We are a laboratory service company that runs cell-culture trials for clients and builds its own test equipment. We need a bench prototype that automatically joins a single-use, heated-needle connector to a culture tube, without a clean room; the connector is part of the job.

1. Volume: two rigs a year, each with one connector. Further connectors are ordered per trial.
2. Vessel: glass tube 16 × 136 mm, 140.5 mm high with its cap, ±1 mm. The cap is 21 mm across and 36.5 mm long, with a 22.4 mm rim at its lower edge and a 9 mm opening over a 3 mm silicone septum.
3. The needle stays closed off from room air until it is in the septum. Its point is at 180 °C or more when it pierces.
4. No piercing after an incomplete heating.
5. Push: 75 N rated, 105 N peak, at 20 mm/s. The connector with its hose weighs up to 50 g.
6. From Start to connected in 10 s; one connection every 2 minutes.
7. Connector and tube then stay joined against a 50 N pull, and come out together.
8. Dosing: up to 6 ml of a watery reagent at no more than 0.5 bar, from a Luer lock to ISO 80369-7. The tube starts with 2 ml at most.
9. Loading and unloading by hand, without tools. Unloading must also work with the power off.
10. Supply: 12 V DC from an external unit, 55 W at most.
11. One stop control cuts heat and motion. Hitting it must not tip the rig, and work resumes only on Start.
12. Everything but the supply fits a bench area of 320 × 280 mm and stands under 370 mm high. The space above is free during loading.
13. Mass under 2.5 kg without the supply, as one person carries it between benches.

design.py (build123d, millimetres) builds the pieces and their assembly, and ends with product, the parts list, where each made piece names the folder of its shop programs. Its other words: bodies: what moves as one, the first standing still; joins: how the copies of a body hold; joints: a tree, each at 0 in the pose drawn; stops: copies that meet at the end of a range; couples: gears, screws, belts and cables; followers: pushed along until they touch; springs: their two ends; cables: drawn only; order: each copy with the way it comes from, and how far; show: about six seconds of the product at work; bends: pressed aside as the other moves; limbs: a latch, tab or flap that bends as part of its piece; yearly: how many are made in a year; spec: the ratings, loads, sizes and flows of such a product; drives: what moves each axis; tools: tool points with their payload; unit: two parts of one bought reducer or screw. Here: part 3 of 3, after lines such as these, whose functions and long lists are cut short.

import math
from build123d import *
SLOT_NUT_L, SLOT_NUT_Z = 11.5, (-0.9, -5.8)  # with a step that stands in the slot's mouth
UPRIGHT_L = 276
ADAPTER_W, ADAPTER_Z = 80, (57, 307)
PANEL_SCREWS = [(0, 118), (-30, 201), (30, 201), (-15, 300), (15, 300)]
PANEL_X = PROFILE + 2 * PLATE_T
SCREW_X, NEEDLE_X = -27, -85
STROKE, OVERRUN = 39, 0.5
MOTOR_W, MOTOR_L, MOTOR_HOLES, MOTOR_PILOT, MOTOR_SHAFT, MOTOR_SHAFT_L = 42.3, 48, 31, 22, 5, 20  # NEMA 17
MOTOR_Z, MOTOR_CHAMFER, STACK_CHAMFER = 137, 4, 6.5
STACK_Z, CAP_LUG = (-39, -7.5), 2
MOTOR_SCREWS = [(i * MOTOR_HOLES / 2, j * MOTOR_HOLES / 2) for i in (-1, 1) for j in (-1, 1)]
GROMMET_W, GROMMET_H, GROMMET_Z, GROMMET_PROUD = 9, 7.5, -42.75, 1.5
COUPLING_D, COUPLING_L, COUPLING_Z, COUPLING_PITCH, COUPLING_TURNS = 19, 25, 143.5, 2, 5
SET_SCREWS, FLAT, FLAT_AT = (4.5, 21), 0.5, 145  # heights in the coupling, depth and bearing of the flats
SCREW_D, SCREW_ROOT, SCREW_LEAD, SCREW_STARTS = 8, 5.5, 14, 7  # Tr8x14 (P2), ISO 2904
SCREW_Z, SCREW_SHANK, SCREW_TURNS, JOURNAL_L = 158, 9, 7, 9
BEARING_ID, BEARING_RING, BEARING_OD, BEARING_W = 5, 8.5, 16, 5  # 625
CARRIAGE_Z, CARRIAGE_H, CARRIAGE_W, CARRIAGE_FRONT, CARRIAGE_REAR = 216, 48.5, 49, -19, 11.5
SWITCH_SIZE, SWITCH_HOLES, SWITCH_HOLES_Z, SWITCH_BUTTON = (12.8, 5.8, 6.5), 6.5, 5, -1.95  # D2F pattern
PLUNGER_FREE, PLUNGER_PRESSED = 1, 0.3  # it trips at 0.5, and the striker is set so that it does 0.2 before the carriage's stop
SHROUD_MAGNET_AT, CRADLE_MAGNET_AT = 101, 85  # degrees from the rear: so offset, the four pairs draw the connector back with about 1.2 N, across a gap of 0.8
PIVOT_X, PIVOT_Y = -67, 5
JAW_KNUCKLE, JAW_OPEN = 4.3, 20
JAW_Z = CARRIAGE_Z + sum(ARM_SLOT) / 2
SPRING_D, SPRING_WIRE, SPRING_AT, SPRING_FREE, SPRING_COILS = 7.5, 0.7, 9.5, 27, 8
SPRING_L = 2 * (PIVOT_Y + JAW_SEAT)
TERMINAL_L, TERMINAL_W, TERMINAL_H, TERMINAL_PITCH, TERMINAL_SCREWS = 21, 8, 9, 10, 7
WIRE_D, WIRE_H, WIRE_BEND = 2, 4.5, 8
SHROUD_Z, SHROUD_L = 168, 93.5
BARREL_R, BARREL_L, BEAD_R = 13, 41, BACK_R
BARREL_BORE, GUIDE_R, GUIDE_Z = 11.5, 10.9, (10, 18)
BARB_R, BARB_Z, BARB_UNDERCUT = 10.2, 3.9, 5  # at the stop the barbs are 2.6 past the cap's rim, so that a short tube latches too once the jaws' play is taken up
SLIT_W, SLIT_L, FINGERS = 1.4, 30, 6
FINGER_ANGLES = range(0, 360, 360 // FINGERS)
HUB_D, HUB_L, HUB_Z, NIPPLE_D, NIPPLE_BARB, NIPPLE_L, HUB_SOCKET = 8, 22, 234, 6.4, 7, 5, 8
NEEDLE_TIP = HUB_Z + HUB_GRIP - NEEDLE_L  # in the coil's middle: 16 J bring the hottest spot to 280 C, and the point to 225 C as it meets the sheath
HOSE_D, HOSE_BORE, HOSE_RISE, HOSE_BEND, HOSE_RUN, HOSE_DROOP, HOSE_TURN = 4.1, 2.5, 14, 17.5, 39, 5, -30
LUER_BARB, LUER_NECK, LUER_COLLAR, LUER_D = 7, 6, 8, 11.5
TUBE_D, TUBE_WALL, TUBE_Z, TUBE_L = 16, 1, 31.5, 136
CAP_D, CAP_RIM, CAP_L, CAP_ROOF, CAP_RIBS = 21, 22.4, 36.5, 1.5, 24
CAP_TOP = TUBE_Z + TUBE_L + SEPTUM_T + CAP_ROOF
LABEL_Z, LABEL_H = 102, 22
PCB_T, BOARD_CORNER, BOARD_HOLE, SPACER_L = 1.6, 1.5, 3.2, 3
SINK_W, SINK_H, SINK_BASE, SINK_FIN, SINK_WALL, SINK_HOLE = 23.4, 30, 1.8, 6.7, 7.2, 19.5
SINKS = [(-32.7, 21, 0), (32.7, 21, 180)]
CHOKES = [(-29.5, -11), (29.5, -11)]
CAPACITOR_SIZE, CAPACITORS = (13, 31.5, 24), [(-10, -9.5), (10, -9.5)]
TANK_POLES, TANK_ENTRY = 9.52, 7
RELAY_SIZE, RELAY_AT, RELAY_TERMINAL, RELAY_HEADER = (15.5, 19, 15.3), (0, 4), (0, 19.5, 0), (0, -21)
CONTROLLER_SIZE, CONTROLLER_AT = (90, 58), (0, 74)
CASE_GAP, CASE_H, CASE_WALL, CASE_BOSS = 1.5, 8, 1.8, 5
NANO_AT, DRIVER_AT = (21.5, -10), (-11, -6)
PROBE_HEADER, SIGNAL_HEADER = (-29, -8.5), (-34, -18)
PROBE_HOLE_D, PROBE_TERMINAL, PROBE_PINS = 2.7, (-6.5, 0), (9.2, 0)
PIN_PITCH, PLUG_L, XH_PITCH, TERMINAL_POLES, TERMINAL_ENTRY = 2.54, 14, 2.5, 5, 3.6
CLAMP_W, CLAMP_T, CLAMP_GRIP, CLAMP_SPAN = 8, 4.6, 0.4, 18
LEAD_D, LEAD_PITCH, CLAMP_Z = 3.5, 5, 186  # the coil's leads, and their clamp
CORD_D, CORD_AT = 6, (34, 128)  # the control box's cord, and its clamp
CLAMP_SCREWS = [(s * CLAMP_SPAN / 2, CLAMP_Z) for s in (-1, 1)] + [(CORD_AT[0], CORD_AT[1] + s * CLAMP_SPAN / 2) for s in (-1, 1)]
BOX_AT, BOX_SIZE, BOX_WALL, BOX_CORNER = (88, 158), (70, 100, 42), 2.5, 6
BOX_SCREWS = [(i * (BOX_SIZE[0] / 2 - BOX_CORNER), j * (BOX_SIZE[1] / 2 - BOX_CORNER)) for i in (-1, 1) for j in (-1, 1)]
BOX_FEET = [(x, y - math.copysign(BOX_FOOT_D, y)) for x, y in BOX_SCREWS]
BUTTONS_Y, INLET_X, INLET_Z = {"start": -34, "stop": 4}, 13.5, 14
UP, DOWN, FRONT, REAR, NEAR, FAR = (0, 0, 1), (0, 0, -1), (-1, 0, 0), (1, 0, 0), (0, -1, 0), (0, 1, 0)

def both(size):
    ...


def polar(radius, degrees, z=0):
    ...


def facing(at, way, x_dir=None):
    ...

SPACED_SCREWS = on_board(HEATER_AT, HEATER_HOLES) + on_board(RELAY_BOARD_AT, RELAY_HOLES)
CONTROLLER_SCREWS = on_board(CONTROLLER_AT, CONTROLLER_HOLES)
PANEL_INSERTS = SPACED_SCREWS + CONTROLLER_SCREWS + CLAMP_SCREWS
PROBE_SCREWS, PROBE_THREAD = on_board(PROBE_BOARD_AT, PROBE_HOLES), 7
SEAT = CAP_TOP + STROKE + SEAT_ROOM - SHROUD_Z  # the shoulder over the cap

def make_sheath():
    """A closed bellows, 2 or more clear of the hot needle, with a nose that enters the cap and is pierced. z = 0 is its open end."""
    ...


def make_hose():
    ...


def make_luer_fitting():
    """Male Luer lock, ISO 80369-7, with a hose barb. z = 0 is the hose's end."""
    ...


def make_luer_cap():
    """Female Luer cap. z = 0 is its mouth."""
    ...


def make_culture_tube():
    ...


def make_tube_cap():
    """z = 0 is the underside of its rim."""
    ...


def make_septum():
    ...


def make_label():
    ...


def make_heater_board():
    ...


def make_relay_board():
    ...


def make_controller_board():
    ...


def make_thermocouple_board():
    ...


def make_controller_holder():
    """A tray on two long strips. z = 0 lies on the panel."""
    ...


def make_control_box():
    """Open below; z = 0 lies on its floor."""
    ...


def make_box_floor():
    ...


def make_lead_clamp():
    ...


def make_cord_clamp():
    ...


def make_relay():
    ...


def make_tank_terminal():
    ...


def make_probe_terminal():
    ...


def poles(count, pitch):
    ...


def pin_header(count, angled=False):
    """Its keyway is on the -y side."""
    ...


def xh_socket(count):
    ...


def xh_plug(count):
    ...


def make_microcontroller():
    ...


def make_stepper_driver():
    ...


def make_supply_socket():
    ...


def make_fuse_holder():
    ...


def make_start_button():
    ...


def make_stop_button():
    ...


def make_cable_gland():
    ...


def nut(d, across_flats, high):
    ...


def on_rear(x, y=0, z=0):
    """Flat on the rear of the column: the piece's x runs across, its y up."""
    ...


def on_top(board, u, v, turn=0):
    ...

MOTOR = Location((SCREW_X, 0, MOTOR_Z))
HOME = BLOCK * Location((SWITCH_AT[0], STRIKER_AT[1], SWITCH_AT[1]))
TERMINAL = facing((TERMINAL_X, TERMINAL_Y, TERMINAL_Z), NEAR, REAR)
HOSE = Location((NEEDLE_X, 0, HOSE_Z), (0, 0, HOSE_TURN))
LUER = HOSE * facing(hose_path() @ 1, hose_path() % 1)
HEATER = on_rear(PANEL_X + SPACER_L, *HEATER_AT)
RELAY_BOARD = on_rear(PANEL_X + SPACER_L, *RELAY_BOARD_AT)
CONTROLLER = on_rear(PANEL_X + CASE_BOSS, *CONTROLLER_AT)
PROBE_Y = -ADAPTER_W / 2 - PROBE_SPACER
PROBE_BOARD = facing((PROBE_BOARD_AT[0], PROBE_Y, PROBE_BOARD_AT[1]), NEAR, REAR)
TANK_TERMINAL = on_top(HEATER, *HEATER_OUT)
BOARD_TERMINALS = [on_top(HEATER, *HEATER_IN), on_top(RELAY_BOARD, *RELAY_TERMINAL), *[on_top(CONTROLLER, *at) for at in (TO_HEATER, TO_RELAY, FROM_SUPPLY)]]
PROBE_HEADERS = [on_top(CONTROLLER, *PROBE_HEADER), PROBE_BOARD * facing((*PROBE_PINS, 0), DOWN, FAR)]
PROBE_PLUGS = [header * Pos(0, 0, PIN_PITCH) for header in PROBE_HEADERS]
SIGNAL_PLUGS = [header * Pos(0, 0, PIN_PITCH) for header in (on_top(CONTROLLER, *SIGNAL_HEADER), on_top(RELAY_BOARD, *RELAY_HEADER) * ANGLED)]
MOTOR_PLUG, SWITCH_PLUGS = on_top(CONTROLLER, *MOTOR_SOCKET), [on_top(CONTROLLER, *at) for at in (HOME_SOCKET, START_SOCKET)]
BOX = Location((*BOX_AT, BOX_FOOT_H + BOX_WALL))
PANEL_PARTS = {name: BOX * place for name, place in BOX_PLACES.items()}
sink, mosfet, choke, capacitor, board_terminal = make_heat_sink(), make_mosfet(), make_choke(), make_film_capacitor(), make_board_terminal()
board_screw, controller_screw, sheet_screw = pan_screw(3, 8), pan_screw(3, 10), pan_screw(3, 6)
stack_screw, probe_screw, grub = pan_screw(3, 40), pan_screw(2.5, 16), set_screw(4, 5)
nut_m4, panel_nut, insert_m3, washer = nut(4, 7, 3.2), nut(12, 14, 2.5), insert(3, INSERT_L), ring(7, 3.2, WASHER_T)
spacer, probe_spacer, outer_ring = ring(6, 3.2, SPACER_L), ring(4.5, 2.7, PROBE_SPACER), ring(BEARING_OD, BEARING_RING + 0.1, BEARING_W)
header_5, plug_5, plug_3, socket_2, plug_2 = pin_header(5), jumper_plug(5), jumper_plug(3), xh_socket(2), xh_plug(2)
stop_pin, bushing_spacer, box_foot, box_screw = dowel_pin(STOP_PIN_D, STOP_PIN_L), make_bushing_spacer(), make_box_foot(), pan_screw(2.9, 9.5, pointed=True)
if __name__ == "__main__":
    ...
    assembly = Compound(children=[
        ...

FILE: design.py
        Location((NEEDLE_X, 0, HUB_Z + NIPPLE_L)) * make_sheath(),  # Sheath-1
        HOSE * make_hose(),  # Hose-1
        LUER * make_luer_fitting(),  # Luer fitting-1
        LUER * Pos(0, 0, LUER_NECK + 2.5) * make_luer_cap(),  # Luer cap-1
        Location((NEEDLE_X, 0, TUBE_Z)) * make_culture_tube(),  # Culture tube-1
        Location((NEEDLE_X, 0, TUBE_Z + TUBE_L)) * make_septum(),  # Septum-1
        Location((NEEDLE_X, 0, CAP_TOP - CAP_L)) * make_tube_cap(),  # Tube cap-1
        Location((NEEDLE_X, 0, LABEL_Z), (0, 0, 80)) * make_label(),  # Label-1
        *[facing((PANEL_X, y, z), REAR) * board_screw for y, z in PANEL_SCREWS],  # Board screw
        *[facing((PANEL_X + SPACER_L + PCB_T, y, z), REAR) * board_screw for y, z in SPACED_SCREWS],  # Board screw
        *[facing((PANEL_X + CLAMP_T, y, z), REAR) * board_screw for y, z in CLAMP_SCREWS],  # Board screw
        *[on_top(HEATER, *at) * facing((1.3, 0, SINK_HOLE), REAR) * sheet_screw for at in SINKS],  # Sheet screw
        on_rear(PANEL_X, 0, CLAMP_Z) * make_lead_clamp(),  # Lead clamp-1
        on_rear(PANEL_X, *CORD_AT) * Rot(0, 0, 90) * make_cord_clamp(),  # Cord clamp-1
        *[facing((PANEL_X, y, z), REAR) * spacer for y, z in SPACED_SCREWS],  # Spacer
        HEATER * make_heater_board(),  # Heater board-1
        *[on_top(HEATER, *at) * sink for at in SINKS],  # Heat sink
        *[on_top(HEATER, *at) * mosfet for at in SINKS],  # MOSFET
        *[on_top(HEATER, *at) * choke for at in CHOKES],  # Choke
        *[on_top(HEATER, *at) * capacitor for at in CAPACITORS],  # Film capacitor
        TANK_TERMINAL * make_tank_terminal(),  # Tank terminal-1
        RELAY_BOARD * make_relay_board(),  # Relay board-1
        on_top(RELAY_BOARD, *RELAY_AT) * make_relay(),  # Relay-1
        on_top(RELAY_BOARD, *RELAY_HEADER) * pin_header(3, angled=True),  # Relay header-1
        on_rear(PANEL_X, *CONTROLLER_AT) * make_controller_holder(),  # Controller holder-1

        CONTROLLER * make_controller_board(),  # Controller board-1
        *[facing((PANEL_X + CASE_BOSS + PCB_T, y, z), REAR) * controller_screw for y, z in CONTROLLER_SCREWS],  # Controller screw
        on_top(CONTROLLER, *NANO_AT, 90) * make_microcontroller(),  # Microcontroller-1
        on_top(CONTROLLER, *DRIVER_AT) * make_stepper_driver(),  # Stepper driver-1
        *[place * board_terminal for place in BOARD_TERMINALS],  # Board terminal
        MOTOR_PLUG * xh_socket(4),  # Motor socket-1
        MOTOR_PLUG * xh_plug(4),  # Motor plug-1
        *[place * socket_2 for place in SWITCH_PLUGS],  # Switch socket
        *[place * plug_2 for place in SWITCH_PLUGS],  # Switch plug
        on_top(CONTROLLER, *SIGNAL_HEADER) * pin_header(3),  # Signal header-1
        *[place * plug_3 for place in SIGNAL_PLUGS],  # Signal plug
        *[place * header_5 for place in PROBE_HEADERS],  # Probe header
        *[place * plug_5 for place in PROBE_PLUGS],  # Probe plug
        PROBE_BOARD * make_thermocouple_board(),  # Thermocouple board-1
        on_top(PROBE_BOARD, *PROBE_TERMINAL, 90) * make_probe_terminal(),  # Probe terminal-1
        *[facing((x, -ADAPTER_W / 2, z), NEAR) * probe_spacer for x, z in PROBE_SCREWS],  # Probe spacer
        *[facing((x, PROBE_Y - PCB_T, z), NEAR) * probe_screw for x, z in PROBE_SCREWS],  # Probe screw
        BOX * make_control_box(),  # Control box-1
        BOX * Pos(0, 0, -BOX_WALL) * make_box_floor(),  # Box floor-1
        *[BOX * facing((x, y, -BOX_WALL), DOWN) * box_screw for x, y in BOX_SCREWS],  # Box screw
        *[BOX * Pos(x, y, -BOX_WALL) * box_foot for x, y in BOX_FEET],  # Box foot
        PANEL_PARTS["gland"] * make_cable_gland(),  # Cable gland-1
        PANEL_PARTS["gland"] * Pos(0, 0, -BOX_WALL - 4) * nut(12, 17, 4),  # Gland nut-1
        PANEL_PARTS["socket"] * make_supply_socket(),  # Supply socket-1
        PANEL_PARTS["fuse"] * make_fuse_holder(),  # Fuse holder-1
        PANEL_PARTS["start"] * make_start_button(),  # Start button-1
        PANEL_PARTS["stop"] * make_stop_button(),  # Stop button-1
        *[PANEL_PARTS[name] * Pos(0, 0, -BOX_WALL - 2.5) * panel_nut for name in ("socket", "fuse", "start")],  # Panel nut
        PANEL_PARTS["stop"] * Pos(0, 0, -BOX_WALL - 3) * nut(16, 19, 3),  # Stop button nut-1
    ])


# ================================================================ wiring
# Rails
#   12 V, 4.6 A at most: external 10 A supply > supply socket > fuse > latching stop button, all in the control box > cord, 0.75 mm2 > controller J1.
#     The stop button cuts heater and motor. The fast 5 A fuse (UL 248-14) opens from 6.8 A, and within seconds at the supply's 10 A.
#     With the plug's poles reversed nothing conducts: the suppressor is two-way, the series diode blocks, and the relay stays open.
#   Heater, 12 V, 3 A at most: controller J2 > relay contact > controller J3 > heater board J1, and back through the controller's shunt.
#     The coil hangs on the 32 A tank terminal J2, at 220 kHz and 16 A. The heater board's own timer, which cools more slowly than the needle, ends any heating
#     after 5.3 s from cold (290 C) and sooner from warm, whatever the relay does.
#   Motor, 12 V, 1.5 A at most: J1 > polyfuse 2 A > series diode > A4988, 1.4 A a phase > J4 > black and green (phase A), red and blue (phase B).
#   Logic, 5 V, 0.15 A: 78M05 on the controller, behind the same polyfuse > A4988, relay board and thermocouple board.
#   Nano, 30 mA: the motor's rail > diode > VIN. USB feeds the Nano alone, and without 12 V it is held in reset:
#     the stop button drops the relay and ends the program, which then waits for Start and homes anew.
# Inputs and outputs
#   Home switch > J5 > A0. Start button > cord, 0.25 mm2 > J6 > A1. Heater's current, 1 V an ampere > A6. Heater's voltage > A7. A2 > buzzer.
#   D2 to D4 > A4988. D5 to D7 > J8 > thermocouple board. D8 > J7 > relay board.
# Cycle
#   The needle's power is what the heater draws over that of the empty coil, which a pulse of 0.1 s measures before loading. The relay stays on for 16 J, 5.1 s at most.
#   Only then does the lift start, and only if the needle has taken 14.5 J or more; its point meets the sheath 1.3 s later at 205 to 230 C, and leaves the septum over 120 C.
#   A short dose (no ringing, the timer, a weak needle), or voltage behind the open relay, blocks the stroke and sounds the buzzer. Heatings are 90 s apart.
#   Heating breaks off when the needle's power is over a tenth off what the lot's needle takes, as with a ring near the coil.
#   Dose, timer and that power are set on one connector of each lot: a sheathed 0.25 type K probe goes from the probe terminal down the Luer lock, hose, hub and needle to the point.
def port(place, at, way, body="frame"):
    """A cable's end in a part: its point, and the way out of the part."""
    point = (place * Pos(*at)).position
    return body, point, (place * Pos(Vector(at) + way)).position - point


def cable(d, colour, start, points, end, shift=(0, 0, 0), straight=5):
    ends = [(body, point + way * straight) for body, point, way in (start, end)]
    middle = [(p[0], Vector(p[1:]) + shift) if isinstance(tuple(p)[0], str) else ("frame", Vector(p) + shift) for p in points]
    run = [start[:2], ends[0], *middle, ends[1], end[:2]]
    ways = [((b[1] - a[1]).normalized() + (c[1] - b[1]).normalized()).normalized() for a, b, c in zip(run, run[1:], run[2:])]
    through = [start, *[(*p, way) for p, way in zip(middle, ways[1:-1])], (end[0], end[1], -end[2])]
    return {"d": d, "finish": f"{colour} plastic", "through": [[body, [round(v, 2) for v in p], [round(v, 3) for v in way]] for body, p, way in through]}


def at_terminal(number, pole):
    return port(BOARD_TERMINALS[number], (both(TERMINAL_POLES)[pole], 1, TERMINAL_ENTRY), FAR)


def at_jumper(plug, count, pin):
    return port(plug, (poles(count, PIN_PITCH)[pin], 0, PLUG_L - 6), UP)


def at_xh(plug, count, pin):
    return port(plug, (poles(count, XH_PITCH)[pin], 0, 8.3), UP)


def at_lug(name, side):
    return port(PANEL_PARTS[name], (both(5)[side], 0, -26 if name in ("fuse", "stop") else -18), DOWN)


def in_box(*points):
    return [(BOX * Pos(*point)).position for point in points]


def at_cord(end, core):
    """A core where it leaves the cord's jacket."""
    return port(CORD_ENDS[end], CORES[core], UP)


RED, BLUE, GREEN = "#b3261e", "#1f63b5", "#13806b"
CLAMPED = [[(PANEL_X + LEAD_D / 2 + out, y, CLAMP_Z + z) for out, z in ((7, -19), (1, -10), (0, -4), (0, 4))] for y in both(LEAD_PITCH)]
LEAD_ROUTES = [[("carriage", -8, -42.5, 208), (28, -54, 204), (58, -52, 194), (84, -39, 179), (101, -23, 166), (100, -9, 157), (78, -3, 161), (52, -3, 162), *CLAMPED[0]],
               [("carriage", -8, -42.5, 200), (28, -54, 200), (54, -54, 189), (78, -45, 174), (98, -30, 158), (100, -12, 146), (79, 0, 152), (52, 1.5, 158), *CLAMPED[1]]]
MOTOR_ROUTE = [(-22, -36, 98), (-4, -45, 100), (11, -52, 105), (21, -55, 116), (28, -53, 129), (40, -44, 138), (52, -24, 147), (68, -10, 146), (74, -15, 130), (62, -23, 106), (56, -26, 88)]
MOTOR_WIRES = [("black", (1.4, 0.8), (0, 1.5, 2.2)), (GREEN, (-1.4, 0.8), (0, -1.2, 0.6)), (RED, (1.4, -0.8), (0, 1.2, -0.4)), (BLUE, (-1.4, -0.8), (0, -1, -1.4))]
HOME_ROUTE = [(-14, 42, 268), (6, 43, 254), (26, 52, 232), (35, 49, 205), (37, 45, 175), (44, 44, 142), (56, 43, 118), (60, 40, 94)]
PROBE_ROUTE = [*[(point, (0, 1.4, 0)) for point in ((62, -29, 76), (64, -30, 98), (58, -30, 127), (54, -30, 138), (48.5, -30, 141), (44, -29, 137))],
               ((43, -27, 127), (1, 1, 0)), ((44, -23, 107), (1.4, 0, 1.5))]  # with the step from wire to wire of the ribbon
SIGNAL_ROUTE = [((64, -34, 64), (0, 1.4, 0)), ((66.5, -36, 80), (0, 1.4, 0)), ((61, -36, 96), (1.2, 0, 0.8)), ((48, -33, 110), (0, -1.4, 0))]
CORD_X = PANEL_X + CORD_D / 2 - CLAMP_GRIP / 2
CORD_ENDS = {"box": PANEL_PARTS["gland"] * facing((0, 0, -9), DOWN, REAR), "rig": facing((CORD_X, CORD_AT[0] - CLAMP_W, CORD_AT[1]), NEAR, UP)}
CORES = {"plus": (-1.3, 0, 0), "minus": (1.3, 0, 0), 0: (0, -1.7, 0), 1: (0, 1.7, 0)}
CORD_ROUTE = [(BOX_AT[0] - INLET_X, 85, 19.5), (70, 66, 42), (58, 66, 75), (45, 66, 104), (CORD_X + 0.5, 48, CORD_AT[1] - 0.5), (CORD_X, CORD_AT[0] + CLAMP_W / 2, CORD_AT[1])]
cables = [
    *[cable(LEAD_D, RED, port(TERMINAL, (6.6, y, WIRE_H + 0.3), REAR, "carriage"), route, port(TANK_TERMINAL, (x, 3, TANK_ENTRY), FAR))
      for y, route, x in zip(both(TERMINAL_PITCH)[::-1], LEAD_ROUTES, both(TANK_POLES)[::-1])],
    *[cable(1.4, colour, port(MOTOR, (x, -MOTOR_W / 2 + 1, GROMMET_Z + z), NEAR), MOTOR_ROUTE, at_xh(MOTOR_PLUG, 4, pin), shift) for pin, (colour, (x, z), shift) in enumerate(MOTOR_WIRES)],
    cable(2.2, RED, at_terminal(1, 1), [(40.5, -25.5, 195.5), (45, -24, 196), (50, -23.5, 192), (59, -24, 179), (67, -27, 155), (62, -23, 135), (47, -6, 116)], at_terminal(3, 1)),
    cable(2.2, BLUE, at_terminal(1, 0), [(40, -32, 195.5), (44.5, -33, 195.5), (49.5, -33, 191), (54, -33.5, 182), (58, -34, 168), (54, -37, 143), (50, -27, 128), (46, -14, 118)], at_terminal(3, 0)),
    cable(2, BLUE, at_terminal(2, 0), [(38, -13, 120), (39, 4, 142), (38, 18, 166), (40, 19.5, 210), (40, 19.5, 240), (40, 19.5, 268), (40.5, 23, 293), (40, 29, 310), (40, 32.5, 325), (40, 26, 330.5), (40, 13, 322), (39, 0, 309)], at_terminal(0, 1)),
    cable(2, RED, at_terminal(2, 1), [(40, -8, 120), (42, 7, 141), (42, 19, 166), (44, 19.5, 210), (44, 19.5, 240), (44, 19.5, 268), (44, 19, 293), (42, 20, 306), (42.5, 16, 315.5), (42.5, 5, 317), (40, -8, 307)], at_terminal(0, 0)),
    *[cable(1.3, colour, at_jumper(PROBE_PLUGS[0], 5, pin), [Vector(point) + Vector(spread) * (pin - 2) for point, spread in PROBE_ROUTE], at_jumper(PROBE_PLUGS[1], 5, pin))
      for pin, colour in enumerate(("#6b4a32", RED, "#8a3a2a", "#55504c", "#77777a"))],
    *[cable(1.3, colour, at_jumper(SIGNAL_PLUGS[0], 3, pin), [Vector(point) + Vector(spread) * (pin - 1) for point, spread in SIGNAL_ROUTE], at_jumper(SIGNAL_PLUGS[1], 3, pin))
      for pin, colour in enumerate(("#6d3a55", "#77777a", "#b9b9b4"))],
    *[cable(1.2, "black", port(HOME, (x, SWITCH_SIZE[1] / 2 + 3, SWITCH_SIZE[2] + 0.2), FAR), HOME_ROUTE, at_xh(SWITCH_PLUGS[0], 2, pin), (0, pin, 1.5 * pin))
      for pin, x in enumerate(poles(3, 2 * PIN_PITCH)[:2])],
    # the control box and its cord
    cable(2, RED, at_lug("socket", 1), in_box((9, 20, 16.5), (-2, 14, 16.5), (-11, 16, 16.5)), at_lug("fuse", 1)),
    cable(2, RED, at_lug("fuse", 0), in_box((-12, 14, 8), (-7, 7, 5.5)), at_lug("stop", 0)),
    cable(2, RED, at_lug("stop", 1), in_box((1.5, -4, 6.5), (-8, -22, 10)), at_cord("box", "plus")),
    cable(2, BLUE, at_lug("socket", 0), in_box((13, 5, 12), (-2, -16, 14), (-12, -26, 15.3)), at_cord("box", "minus")),
    *[cable(1.2, "black", at_lug("start", pin), in_box((x - 1, -32, 18.5), (x - 7, -29, 17.5), (x - 12.5, -34, 15)), at_cord("box", pin)) for pin, x in enumerate(both(4))],
    cable(CORD_D, "#3a3b3d", port(CORD_ENDS["box"], (0, 0, 0), DOWN), CORD_ROUTE, port(CORD_ENDS["rig"], (0, 0, 0), DOWN)),
    cable(2, RED, at_cord("rig", "plus"), [(36, 13.5, 121)], at_terminal(4, 0)),
    cable(2, BLUE, at_cord("rig", "minus"), [(39, 16, 124)], at_terminal(4, 1)),
    *[cable(1.2, "black", at_cord("rig", pin), [(41, 19, 127), (52, 25, 118), (57, 35, 96)], at_xh(SWITCH_PLUGS[1], 2, pin), (1.2 * pin, 1.2 * pin, 1.2 * pin)) for pin in (0, 1)],
]


# ================================================================ product
def copies(piece, first, last=None):
    return [f"{piece}-{n}" for n in range(first, (last or first) + 1)]


def made(folder, material, finish, **more):
    return {"folder": folder, "material": material, "finish": finish, **more}


def bought(name, material, finish, grams, **more):
    return {"bought": name, "material": material, "finish": finish, "grams": grams, **more}


def thread(male, d, pitch, start, end):
    return {"male": male, "d": d, "pitch": pitch, "from": list(start), "to": list(end)}


def put(names, way=None, travel=30, **more):
    names = [names] if isinstance(names, str) else names
    return {"put": names, **({"from": list(way), "travel": travel} if way else {}), **more}


def group(name, *steps):
    return {"group": name, "steps": list(steps)}


def finger_box(degrees):
    """The room that one finger of the shroud fills."""
    edges = [polar(r, degrees + s * (180 / FINGERS - math.degrees(math.asin(SLIT_W / 2 / r)))) for r in (BARREL_BORE, BEAD_R) for s in (-1, 1)]
    points = edges + [polar(BEAD_R + 0.5, degrees + a) for a in (-20, -10, 0, 10, 20)] + [polar(BARB_R, degrees + a) for a in (-10, 10)]
    return [[pick(p.X for p in points) + more, pick(p.Y for p in points) + more, z] for pick, more, z in ((min, -0.02, -1), (max, 0.02, SLIT_L))]


BLACK, SILVER = "#17181a plastic", "aluminium"
STEPPER = "NEMA 17 hybrid stepper motor 42 x 48, 1.8 deg, 0.45 N m, 1.5 A"
SCREW_SET = "lead screw Tr8x14 (P2) x 116 with machined ends and flanged nut"
VESSEL = "culture tube 16 x 136 with septum cap and label"
STRIP = "terminal strip 2 poles at 10 mm, 4 mm2, 32 A"
MICRO_SWITCH = "micro switch 12.8 x 5.8 x 6.5 with pin plunger, 30 V 1 A"
PANEL_THREAD = [thread(True, 12, 1, (0, 0, 0), (0, 0, -8))]
SPINDLE_TOP = SCREW_SHANK + SCREW_TURNS * SCREW_LEAD
MOTOR_PARTS = ["Motor stator-1", "Motor front cap-1", "Motor rear cap-1", "Motor rotor-1", "Motor grommet-1", "Motor winding-1", *copies("Motor bearing", 1, 2),
               *copies("Motor stack screw", 1, 4)]
TERMINAL_PARTS = ["Terminal block-1", *copies("Terminal insert", 1, 2), *copies("Terminal screw", 1, 4)]
INSERT_HOSTS = ["Base plate-1"] * 2 + ["Carriage-1"] * 6 + ["Adapter plate-1"] * len(PANEL_SCREWS) + ["Panel-1"] * len(PANEL_INSERTS)
SOLDERED = {
    "Heater board-1": [*copies("Heat sink", 1, 2), *copies("MOSFET", 1, 2), *copies("Choke", 1, 2), *copies("Film capacitor", 1, 2), "Board terminal-1", "Tank terminal-1"],
    "Relay board-1": ["Relay-1", "Relay header-1", "Board terminal-2"],
    "Controller board-1": ["Microcontroller-1", "Stepper driver-1", *copies("Board terminal", 3, 5), "Motor socket-1", *copies("Switch socket", 1, 2), "Signal header-1", "Probe header-1"],
    "Thermocouple board-1": ["Probe terminal-1", "Probe header-2"]}
PLUGGED = [("Motor plug-1", "Motor socket-1"), ("Switch plug-1", "Switch socket-1"), ("Switch plug-2", "Switch socket-2"), ("Signal plug-1", "Signal header-1"),
           ("Probe plug-1", "Probe header-1"), ("Signal plug-2", "Relay header-1"), ("Probe plug-2", "Probe header-2")]
LATCHES = {f"latch {n}": a for n, a in enumerate(FINGER_ANGLES, 1)}
SPRING_X = PIVOT_X + SPRING_AT
TIP = [NEEDLE_X, 0, NEEDLE_TIP]

product = {
    "name": "Sterile connector automation prototype",
    "yearly": 2,
    "pieces": {
        "Base rail": made("base_rail", "aluminium 6063-T6", SILVER),
        "Upright": made("upright", "aluminium 6063-T6", SILVER),
        "Front foot": made("front_foot", "PETG", BLACK),
        "Rear foot": made("rear_foot", "PETG", BLACK),
        "Base plate": made("base_plate", "acetal (POM)", BLACK),
        "Axis plate": made("axis_plate", "acetal (POM)", BLACK),
        "Adapter plate": made("adapter_plate", "acetal (POM)", BLACK),
        "Panel": made("panel", "acetal (POM)", BLACK),
        "Vessel socket": made("vessel_socket", "PETG", BLACK),
        "Motor bracket": made("motor_bracket", "PETG", BLACK),
        "Guide rod": made("guide_rod", "hardened shaft steel", "steel"),
        "Top block": made("top_block", "PETG", BLACK),
        "Carriage": made("carriage", "PETG", BLACK),
        "Bushing keeper": made("bushing_keeper", "PETG", BLACK),
        "Bushing spacer": made("bushing_spacer", "PETG", BLACK),
        "Arm": made("arm", "PETG", BLACK),
        "Jaw": made("jaw", "PETG", BLACK),
        "Jaw bush": made("jaw_bush", "brass C360", "brass"),
        "Jaw spring": made("jaw_spring", "stainless steel 304", "stainless steel"),
        "Terminal holder": made("terminal_holder", "PETG", BLACK),
        "Coil": made("coil", "copper", "#6e2414 paint"),
        "Coil sleeve": made("coil_sleeve", "PETG", BLACK),
        "Shroud": made("shroud", "PA12", "#f2f0ea plastic"),  # sintered, as filament would snap across its layers at the fingers' roots
        "Needle hub": made("needle_hub", "PC", "clear"),
        "Needle": made("needle", "stainless steel 430", "stainless steel"),  # ferritic and annealed, 1.1 T or more at 4 kA/m: it takes 3.2 W from the coil, where 304 would take 0.02
        "Sheath": made("sheath", "silicone", "#d8d8d2 rubber"),
        "Controller holder": made("controller_holder", "PETG", BLACK),
        "Lead clamp": made("lead_clamp", "PETG", BLACK),
        "Cord clamp": made("cord_clamp", "PETG", BLACK),
        "Control box": made("control_box", "PETG", "#e0b81e plastic"),
        "Box floor": made("box_floor", "PETG", BLACK),
        "Heater board": made("heater_board", "FR4", "black plastic"),
        "Relay board": made("relay_board", "FR4", "#1c3f77 plastic"),
        "Controller board": made("controller_board", "FR4", "#1c3f77 plastic"),
        "Thermocouple board": made("thermocouple_board", "FR4", "#173a5e plastic"),
        "Corner bracket": bought("die-cast corner bracket for profile 20", "aluminium A380", SILVER, 6),
        "Slot nut": bought("slot nut 5, M4, with spring ball", "steel", "zinc steel", 2, threads=[thread(False, 4, 0.7, *[(0, 0, z) for z in SLOT_NUT_Z])]),
        "Motor stator": bought(STEPPER, "electrical steel", "#1d1e20 paint", 192),
        "Motor front cap": bought(STEPPER, "aluminium", "#1d1e20 paint", 22, threads=[thread(False, 3, 0.5, (x, y, 0), (x, y, STACK_Z[1])) for x, y in MOTOR_SCREWS]),
        "Motor rear cap": bought(STEPPER, "aluminium", "#1d1e20 paint", 22),
        "Motor winding": bought(STEPPER, "copper", "copper", 40),
        "Motor bearing": bought(STEPPER, "bearing steel", "steel", 3.5),
        "Motor stack screw": bought(STEPPER, "steel", "zinc steel", 2.2),
        "Motor grommet": bought(STEPPER, "PA6", "#8a8f8c plastic", 0.2),
        "Motor rotor": bought(STEPPER, "steel", "steel", 110),
        "Coupling": bought("beam coupling 19 x 25, bores 5 and 8", "aluminium", "#8f908f paint", 14, threads=[thread(False, 4, 0.7, (COUPLING_D / 2, 0, z), (d / 2, 0, z)) for d, z in zip((MOTOR_SHAFT, SCREW_D), SET_SCREWS)]),
        "Lead screw": bought(SCREW_SET, "stainless steel 304", "stainless steel", 33, threads=[thread(True, 5, 0.8, (0, 0, SPINDLE_TOP + BEARING_W - 0.5), (0, 0, SPINDLE_TOP + JOURNAL_L))]),
        "Lead nut": bought(SCREW_SET, "brass", "brass", 11),
        "Ball bushing": bought("linear ball bushing LM6UU 6 x 12 x 19", "bearing steel", "steel", 8),
        "Bearing inner ring": {"bought": "BEARING 625"},
        "Bearing outer ring": {"bought": "BEARING 625"},
        "Home switch": bought(MICRO_SWITCH, "PBT", "black plastic", 0.5),
        "Home button": bought(MICRO_SWITCH, "POM", "white plastic", 0.02),
        "Magnet": {"bought": "MAGNET 5x1"},
        "Terminal block": bought(STRIP, "PA6", "#d5d8d2 plastic", 2.3),
        "Terminal insert": bought(STRIP, "brass", "nickel", 2.8, threads=[thread(False, 3, 0.5, (x, 0, TERMINAL_H - 1), (x, 0, WIRE_H + 1.5)) for x in both(TERMINAL_SCREWS)]),
        "Terminal screw": bought(STRIP, "steel", "zinc steel", 0.5, threads=[thread(True, 3, 0.5, (0, 0, 5.5), (0, 0, 0))]),
        "Hose": bought("medical PVC tubing 2.5 x 4.1, 82 long", "PVC", "clear", 0.7, tube=HOSE_D),
        "Luer fitting": bought("male Luer lock with 2.5 mm hose barb", "PP", "#e6e8e4 plastic", 0.7),
        "Luer cap": bought("female Luer cap", "PP", "#e6e8e4 plastic", 0.4),
        # the vessel is the work, and is changed each cycle; as its cap spreads the latches, it stands with the frame
        "Culture tube": bought(VESSEL, "glass", "clear", 15, threads=[thread(True, TUBE_D, 2, (0, 0, TUBE_L), (0, 0, TUBE_L - 11))]),
        "Tube cap": bought(VESSEL, "PP", "#cc1f1a plastic", 4, threads=[thread(False, TUBE_D, 2, (0, 0, CAP_L - 16), (0, 0, CAP_L - CAP_ROOF))]),
        "Septum": bought(VESSEL, "silicone", "#b9b2a6 rubber", 0.7),
        "Label": bought(VESSEL, "paper", "#f0eee6 plastic", 0.1),
        "Heat sink": bought("TO-220 heat sink 23 x 16 x 30, 11 K/W", "aluminium", "#141416 paint", 7, threads=[thread(False, 3, 0.5, (0, 0, SINK_HOLE), (-SINK_BASE, 0, SINK_HOLE))]),
        "MOSFET": bought("MOSFET IRF540N 100 V 33 A, TO-220", "epoxy", "black plastic", 2),
        "Choke": bought("toroidal choke 100 uH 6 A", "copper", "copper", 52),
        "Film capacitor": bought("polypropylene film capacitor 0.22 uF 1000 V", "PP", "black plastic", 12),
        "Relay": bought("relay SRD, coil 5 V, contact 30 V 10 A", "PBT", "#2a5ea8 plastic", 9),
        "Microcontroller": bought("Arduino Nano module 5 V", "FR4", "#14708a plastic", 7),
        "Stepper driver": bought("A4988 stepper driver module 35 V 2 A with heat sink", "FR4", "#1f7a3a plastic", 3),
        "Board terminal": bought("PCB screw terminal 2 poles, 5 mm, 15 A", "PA6", "#2458b8 plastic", 2),
        "Tank terminal": bought("PCB screw terminal 2 poles, 9.52 mm, 4 mm2, 32 A", "PA6", "black plastic", 11),
        "Probe terminal": bought("PCB screw terminal 2 poles, 3.5 mm", "PA6", "#6fae5a plastic", 1),
        "Motor socket": bought("JST XH header 4 poles, 3 A", "PA6", "white plastic", 0.4),
        "Motor plug": bought("JST XH plug 4 poles, 3 A", "PA6", "white plastic", 0.4),
        "Switch socket": bought("JST XH header 2 poles", "PA6", "white plastic", 0.2),
        "Switch plug": bought("JST XH plug 2 poles", "PA6", "white plastic", 0.2),
        "Signal header": bought("shrouded, keyed pin header 1 x 3, 2.54", "PBT", "black plastic", 0.7),
        "Relay header": bought("angled, shrouded, keyed pin header 1 x 3, 2.54", "PBT", "black plastic", 0.7),
        "Signal plug": bought("keyed jumper plug 1 x 3, 2.54", "PBT", "black plastic", 0.4),
        "Probe header": bought("shrouded, keyed pin header 1 x 5, 2.54", "PBT", "black plastic", 1.1),
        "Probe plug": bought("keyed jumper plug 1 x 5, 2.54", "PBT", "black plastic", 0.6),
        "Supply socket": bought("DC panel socket 5.5 x 2.5, 12 V 10 A", "brass", "nickel", 7, threads=PANEL_THREAD),
        "Fuse holder": bought("panel fuse holder 5 x 20 with fast fuse 5 A, UL 248-14", "bakelite", "black plastic", 6, threads=PANEL_THREAD),
        "Start button": bought("push button 12 mm, normally open, 1 A", "PA6", "#2c8a3c plastic", 4, threads=PANEL_THREAD),
        "Stop button": bought("latching emergency stop button 16 mm, normally closed, 10 A", "PA6", "#c0281e plastic", 14, threads=[thread(True, 16, 1, (0, 0, 0), (0, 0, -8))]),
        "Panel nut": bought("panel nut M12x1", "brass", "nickel", 1.2, threads=[thread(False, 12, 1, (0, 0, 0), (0, 0, 2.5))]),
        "Stop button nut": bought("panel nut M16x1", "brass", "nickel", 2.6, threads=[thread(False, 16, 1, (0, 0, 0), (0, 0, 3))]),
        "Cable gland": bought("cable gland M12x1.5 for 3 to 6.5 mm", "PA6", "black plastic", 3.5, threads=[thread(True, 12, 1.5, (0, 0, 0), (0, 0, -8))]),
        "Gland nut": bought("lock nut M12x1.5", "PA6", "black plastic", 0.7, threads=[thread(False, 12, 1.5, (0, 0, 0), (0, 0, 4))]),
        "Box foot": {"bought": "FOOT 10x3"},
        "Stop pin": {"bought": "ISO2338 3x12"},
        "Spacer": bought("nylon spacer M3 x 3", "PA6", "white plastic", 0.1),
        "Probe spacer": bought("nylon spacer M2.5 x 8", "PA6", "black plastic", 0.1),
        **{piece: {"bought": size, "finish": "brass" if size.startswith("INSERT") else "zinc steel"} for piece, size in {
            "Tie screw": "ISO4762 M5x25", "Corner screw": "ISO7380 M4x8", "Foot screw": "ISO10642 M4x8", "Plate screw": "ISO10642 M4x10", "Axis screw": "ISO10642 M4x12",
            "Arm screw": "ISO10642 M3x8", "Cap screw": "ISO4762 M3x8", "Holder screw": "ISO4762 M3x6",
            "Board screw": "ISO7045 M3x8", "Controller screw": "ISO7045 M3x10", "Sheet screw": "ISO7045 M3x6", "Probe screw": "ISO7045 M2.5x16", "Set screw": "ISO4026 M4x5",
            "Flange screw": "TAPPING 2.9x13", "Pivot screw": "TAPPING 2.9x25", "Switch screw": "TAPPING 2x12", "Strip screw": "TAPPING 2.2x13", "Box screw": "TAPPING 2.9x9.5",
            "Striker screw": "ISO4762 M3x12", "Striker nut": "ISO4032 M3", "Nut": "ISO4032 M4", "Spindle nut, thread lock": "ISO4035 M5", "Washer": "ISO7089 M3", "Insert": "INSERT M3x4", "Block insert": "INSERT M4x6"}.items()},
    },
    "bodies": {
        "frame": ["Base rail-1"],
        "carriage": ["Carriage-1", *copies("Insert", 3, 8), "Striker screw-1", "Striker nut-1", *copies("Ball bushing", 1, 4), *copies("Bushing spacer", 1, 2), "Lead nut-1", "Bushing keeper-1",
                     *copies("Flange screw", 1, 6), "Arm-1", *copies("Arm screw", 1, 3),
                     *copies("Jaw bush", 1, 2), *copies("Pivot screw", 1, 2), "Jaw spring-1", *copies("Magnet", 1, 8), "Terminal holder-1", *copies("Holder screw", 1, 2),
                     *TERMINAL_PARTS, "Strip screw-1", "Coil-1", "Coil sleeve-1",
                     "Shroud-1", "Needle hub-1", "Needle-1", "Sheath-1", "Hose-1", "Luer fitting-1", "Luer cap-1"],  # the connector comes out of the jaws after each use
        "spindle": ["Motor rotor-1", "Coupling-1", *copies("Set screw", 1, 2), "Lead screw-1", "Bearing inner ring-1", "Spindle nut, thread lock-1"],
        "near jaw": ["Jaw-1"],
        "far jaw": ["Jaw-2"],
        "home button": ["Home button-1"],
    },
    "joins": [
        *[[f"Insert-{n}", host, "press"] for n, host in enumerate(INSERT_HOSTS, 1)],  # knurled, and melted in with a hot tip
        ["Block insert-1", "Top block-1", "press"],  # melted in too
        *[[rod, seat, "press"] for rod in copies("Guide rod", 1, 2) for seat in ("Motor bracket-1", "Top block-1")],
        *[[bushing, "Carriage-1", "press"] for bushing in copies("Ball bushing", 1, 4)],
        *[[f"Stop pin-{n}", f"Upright-{n}", "press"] for n in (1, 2)],
        *[[foot, "Box floor-1", "glue"] for foot in copies("Box foot", 1, 4)],
        ["Bearing outer ring-1", "Top block-1", "press"], ["Bearing inner ring-1", "Lead screw-1", "press"],  # the inner ring is a push fit, clamped by the spindle nut
        *[[f"Magnet-{n}", "Arm-1" if n <= 4 else "Shroud-1", "glue"] for n in range(1, 9)],
        ["Needle hub-1", "Shroud-1", "glue"], ["Needle-1", "Needle hub-1", "glue"], ["Hose-1", "Needle hub-1", "glue"],
        ["Sheath-1", "Needle hub-1", "press"], ["Luer fitting-1", "Hose-1", "press"], ["Luer cap-1", "Luer fitting-1", "press"],  # two barbs, and a taper with a lock thread
        ["Label-1", "Culture tube-1", "glue"], ["Culture tube-1", "Vessel socket-1", "rests"],
        *[[part, board, "solder"] for board, parts in SOLDERED.items() for part in parts],
        *[[plug, socket, "press"] for plug, socket in PLUGGED],  # their sprung contacts hold them, and they pull off by hand
    ],
    "joints": [
        {"name": "lift", "type": "slide", "on": "frame", "moves": "carriage", "at": [SCREW_X, 0, CARRIAGE_Z], "axis": [0, 0, 1], "range": [-STROKE, OVERRUN]},
        {"name": "spindle", "type": "hinge", "on": "frame", "moves": "spindle", "at": [SCREW_X, 0, MOTOR_Z], "axis": [0, 0, 1]},
        {"name": "near jaw", "type": "hinge", "on": "carriage", "moves": "near jaw", "at": [PIVOT_X, -PIVOT_Y, JAW_Z], "axis": [0, 0, 1], "range": [0, JAW_OPEN]},
        {"name": "far jaw", "type": "hinge", "on": "carriage", "moves": "far jaw", "at": [PIVOT_X, PIVOT_Y, JAW_Z], "axis": [0, 0, -1], "range": [0, JAW_OPEN]},
        {"name": "home button", "type": "slide", "on": "frame", "moves": "home button", "at": list((HOME * Pos(SWITCH_BUTTON, 0, 0)).position), "axis": [0, 0, 1], "range": [PLUNGER_PRESSED + OVERRUN - PLUNGER_FREE, OVERRUN]},
    ],
    "stops": [
        {"joint": "lift", "at": OVERRUN, "between": ["Carriage-1", "Top block-1"]},
        {"joint": "lift", "at": -STROKE, "between": ["Carriage-1", "Motor bracket-1"]},
        *[{"joint": joint, "at": at, "between": [jaw, other]} for joint, jaw in (("near jaw", "Jaw-1"), ("far jaw", "Jaw-2")) for at, other in ((0, "Shroud-1"), (JAW_OPEN, "Arm-1"))],
    ],
    "couples": [{"follows": "spindle", "drive": "lift", "ratio": -360 / SCREW_LEAD, "between": ["Lead screw-1", "Lead nut-1"], "unit": True}],
    "followers": [{"joint": "home button", "between": ["Home button-1", "Striker screw-1"], "toward": -1},
                  *[{"joint": name, "between": [name, "Tube cap-1"], "toward": -1} for name in LATCHES]],
    # 0.28 N m at 1 A and 0.39 N m at 1.4 A, which the driver is set to, through a screw of 60% efficiency
    "drives": [{"joint": "lift", "by": ["Motor stator-1", "Motor rotor-1"], "rated": 75, "peak": 105, "speed": 20, "brake": False}],
    "tools": [{"on": "Needle-1", "at": TIP, "payload_kg": 0.05}],
    "springs": [{"copy": "Jaw spring-1", "from": ["near jaw", [SPRING_X, -SPRING_L / 2, JAW_Z]], "to": ["far jaw", [SPRING_X, SPRING_L / 2, JAW_Z]]}],
    "limbs": [{"name": name, "of": "Shroud-1", "box": finger_box(a), "at": list(polar((BARREL_R + BARREL_BORE) / 2, a, SHROUD_Z + SLIT_L) + (NEEDLE_X, 0, 0)),
               "axis": list(polar(1, a - 90)), "range": [0, 2.4]} for name, a in LATCHES.items()],
    "bends": [["Sheath-1", "Septum-1"], ["Sheath-1", "Tube cap-1"]],  # the vessel gathers the bellows, whose folds stay above the cap, and the needle pierces its nose
    "cables": cables,
    "order": [
        put(copies("Base rail", 1, 2)),
        *[group(f"upright {n}", put(f"Upright-{n}"), put(f"Stop pin-{n}", FRONT)) for n in (1, 2)],
        put("@upright 1", UP), put("@upright 2", UP), put(copies("Tie screw", 1, 2), DOWN, 40),
        put(copies("Slot nut", 1, 2) + copies("Slot nut", 7, 8), REAR), put(copies("Slot nut", 3, 4), UP, UPRIGHT_L),
        put(copies("Corner bracket", 1, 2), (1, 0, 1)), put(copies("Corner screw", 1, 2), UP), put(copies("Corner screw", 3, 4), REAR),
        put(copies("Slot nut", 11, 12), FRONT, 110), put(copies("Slot nut", 5, 6) + copies("Slot nut", 9, 10), FRONT),
        put(["Front foot-1", "Rear foot-1"], DOWN), put(copies("Foot screw", 1, 4), DOWN),
        group("base plate", put("Base plate-1"), put(copies("Insert", 1, 2), UP)),
        put("@base plate", UP), put(copies("Plate screw", 1, 4), UP),
        put("Vessel socket-1", UP), put(copies("Cap screw", 1, 2), UP),
        put(["Culture tube-1", "Label-1", "Septum-1", "Tube cap-1"], UP),  # in use its cap is put up into the coil from the front, and it is let down into the socket, before the connector goes in
        group("drive", put(MOTOR_PARTS), put("Motor bracket-1", UP), put(copies("Washer", 1, 4), UP, 40), put(copies("Cap screw", 3, 6), UP, 45)),
        group("carriage", put("Carriage-1"), put(copies("Insert", 3, 5), FRONT), put(copies("Insert", 6, 7), NEAR), put("Insert-8", DOWN),
              put(copies("Ball bushing", 3, 4), DOWN, 55), put(copies("Bushing spacer", 1, 2), DOWN, 40), put(copies("Ball bushing", 1, 2), DOWN),
              put("Lead nut-1", DOWN), put("Bushing keeper-1", DOWN), put(copies("Flange screw", 1, 4), DOWN),
              group("striker", put("Striker screw-1"), put("Striker nut-1", UP)), put("@striker", DOWN)),
        group("top block", put("Top block-1"), put("Block insert-1", REAR), put(copies("Nut", 3, 4), FRONT, 40), put(["Bearing outer ring-1", "Bearing inner ring-1"], DOWN),
              put(["Home switch-1", "Home button-1"], FAR), put(copies("Switch screw", 1, 2), FAR)),
        group("arm", put("Arm-1"), *[put(copies("Magnet", n, n + 1), -polar(1, s * CRADLE_MAGNET_AT), 8) for n, s in ((1, -1), (3, 1))]),
        group("needle", put("Needle hub-1"), put("Needle-1", DOWN), put("Sheath-1", DOWN, 65)),
        group("line", put("Hose-1"), put("Luer fitting-1", LUER.z_axis.direction), put("Luer cap-1", LUER.z_axis.direction)),
        group("connector", put("Shroud-1"), *[put(copies("Magnet", n, n + 1), polar(1, s * SHROUD_MAGNET_AT)) for n, s in ((5, -1), (7, 1))], put("@needle", DOWN, 95), put("@line", UP)),
        group("coil", put("Terminal holder-1"), put(TERMINAL_PARTS, NEAR), put("Strip screw-1", NEAR), put("Coil-1", FRONT)),

        group("axis", put("Axis plate-1"), put(copies("Plate screw", 5, 10), FRONT), put(copies("Slot nut", 13, 18), REAR),
              put("@drive", FRONT), put(copies("Axis screw", 1, 2), REAR), put(copies("Nut", 1, 2), FRONT, 60),
              put("Coupling-1", UP), put("Lead screw-1", UP), put(copies("Guide rod", 1, 2), UP),
              put("@carriage", UP, 70), put("@top block", UP, 50), put(copies("Axis screw", 3, 5), REAR), put("Spindle nut, thread lock-1", UP),
              put(copies("Set screw", 1, 2), polar(1, FLAT_AT)),  # once the nut has drawn the screw up; the coupling stands relaxed on a 4.5 gauge, laid on the motor's pilot through the bracket's slot
              put("@arm", FRONT), put(copies("Arm screw", 1, 3), FRONT, 60), put("@coil", DOWN, 100), put(copies("Holder screw", 1, 2), NEAR), put("Coil sleeve-1", DOWN, 45), put(copies("Flange screw", 5, 6), DOWN),
              put("@connector", UP, 105),
              group("near jaw", put("Jaw-1"), put("Jaw bush-1", UP)), group("far jaw", put("Jaw-2"), put("Jaw bush-2", UP)),
              put("@near jaw", NEAR), put("Pivot screw-1", UP), put("Jaw spring-1", FAR), put("@far jaw", FAR), put("Pivot screw-2", UP)),
        put("@axis", UP, 230),  # down to the stop pins; its six screws are tightened now, one of them through the hole in the coil's sleeve and the groove behind the terminal's tray
        group("adapter", put("Adapter plate-1"), put(copies("Insert", 9, 13), REAR), put(copies("Plate screw", 11, 16), REAR), put(copies("Slot nut", 19, 24), FRONT)),
        put("@adapter", UP, 250),
        group("panel", put("Panel-1"), put(copies("Insert", 14, len(INSERT_HOSTS)), REAR)),
        put("@panel", REAR), put(copies("Board screw", 1, 5), REAR),
        group("near transistor", put("Heat sink-1"), put("MOSFET-1", FAR), put("Sheet screw-1", FAR)),
        group("far transistor", put("Heat sink-2"), put("MOSFET-2", NEAR), put("Sheet screw-2", NEAR)),
        group("heater", put("Heater board-1"), put("@near transistor", REAR), put("@far transistor", REAR), put(SOLDERED["Heater board-1"][4:], REAR)),
        group("relay", put("Relay board-1"), put(SOLDERED["Relay board-1"], REAR)),
        group("controller", put("Controller board-1"), put(SOLDERED["Controller board-1"], REAR)),
        group("thermocouple", put("Thermocouple board-1"), put("Probe terminal-1", NEAR), put("Probe header-2", FAR), put("Probe plug-2", FAR)),
        put(copies("Spacer", 1, 8), REAR), put("@heater", REAR), put("@relay", REAR), put(copies("Board screw", 6, 13), REAR, 40),
        put("Controller holder-1", REAR), put("@controller", REAR), put(copies("Controller screw", 1, 4), REAR),
        put(copies("Probe spacer", 1, 2), NEAR), put("@thermocouple", NEAR), put(copies("Probe screw", 1, 2), NEAR),
        put(["Lead clamp-1", "Cord clamp-1"], REAR), put(copies("Board screw", 14, 17), REAR),
        group("control box", put("Control box-1"), put(["Supply socket-1", "Fuse holder-1"], FAR, 35), put(copies("Panel nut", 1, 2), NEAR, 35),
              put("Cable gland-1", NEAR), put("Gland nut-1", FAR, 15), put(["Start button-1", "Stop button-1"], UP, 35), put(["Panel nut-3", "Stop button nut-1"], DOWN, 45),
              put("Box floor-1", DOWN), put(copies("Box screw", 1, 4), DOWN), put(copies("Box foot", 1, 4), DOWN)),
        put("@control box", UP),
        put([plug for plug, _ in PLUGGED[:5]], REAR), put("Signal plug-2", DOWN, 10),
    ],
    "show": [
        {"move": {"near jaw": JAW_OPEN, "far jaw": JAW_OPEN}, "seconds": 0.6},
        {"move": {"near jaw": 0, "far jaw": 0}, "seconds": 0.6},
        {"move": {"lift": OVERRUN / 2}, "seconds": 1.2},  # homing, and the needle heats
        {"move": {"lift": -STROKE}, "seconds": 2.6, "steady": True},
        {"move": {"near jaw": JAW_OPEN, "far jaw": JAW_OPEN}, "seconds": 1},  # the latched pair is now lifted straight out
    ],
    "spec": {
        "grams": 2200,
        "volts": 12, "watts": 55,
        "mates": [["Motor bracket-1", "NEMA 17"]],
        "hot": {"Needle-1": 285},
        # a reagent in water is dosed from the Luer lock into the vessel's air space: 6 ml in two slow pushes of the syringe, drawn back after each, at 0.47 bar at most
        "flows": [{"of": "water", "bar": 0.5, "in": list((LUER * Pos(0, 0, LUER_NECK + LUER_COLLAR)).position), "out": [NEEDLE_X, 0, NEEDLE_TIP + 5], "bore": 0.7}],
        "work": [{"drive": "spindle", "by": "motor", "out": "lift", "travel": STROKE, "newtons": 20, "rated": 280}],
        "loads": [{"on": "Shroud-1", "newtons": 105, "way": [0, 0, 1], "at": [NEEDLE_X, 0, SHROUD_Z + SEAT]}],
    },
}
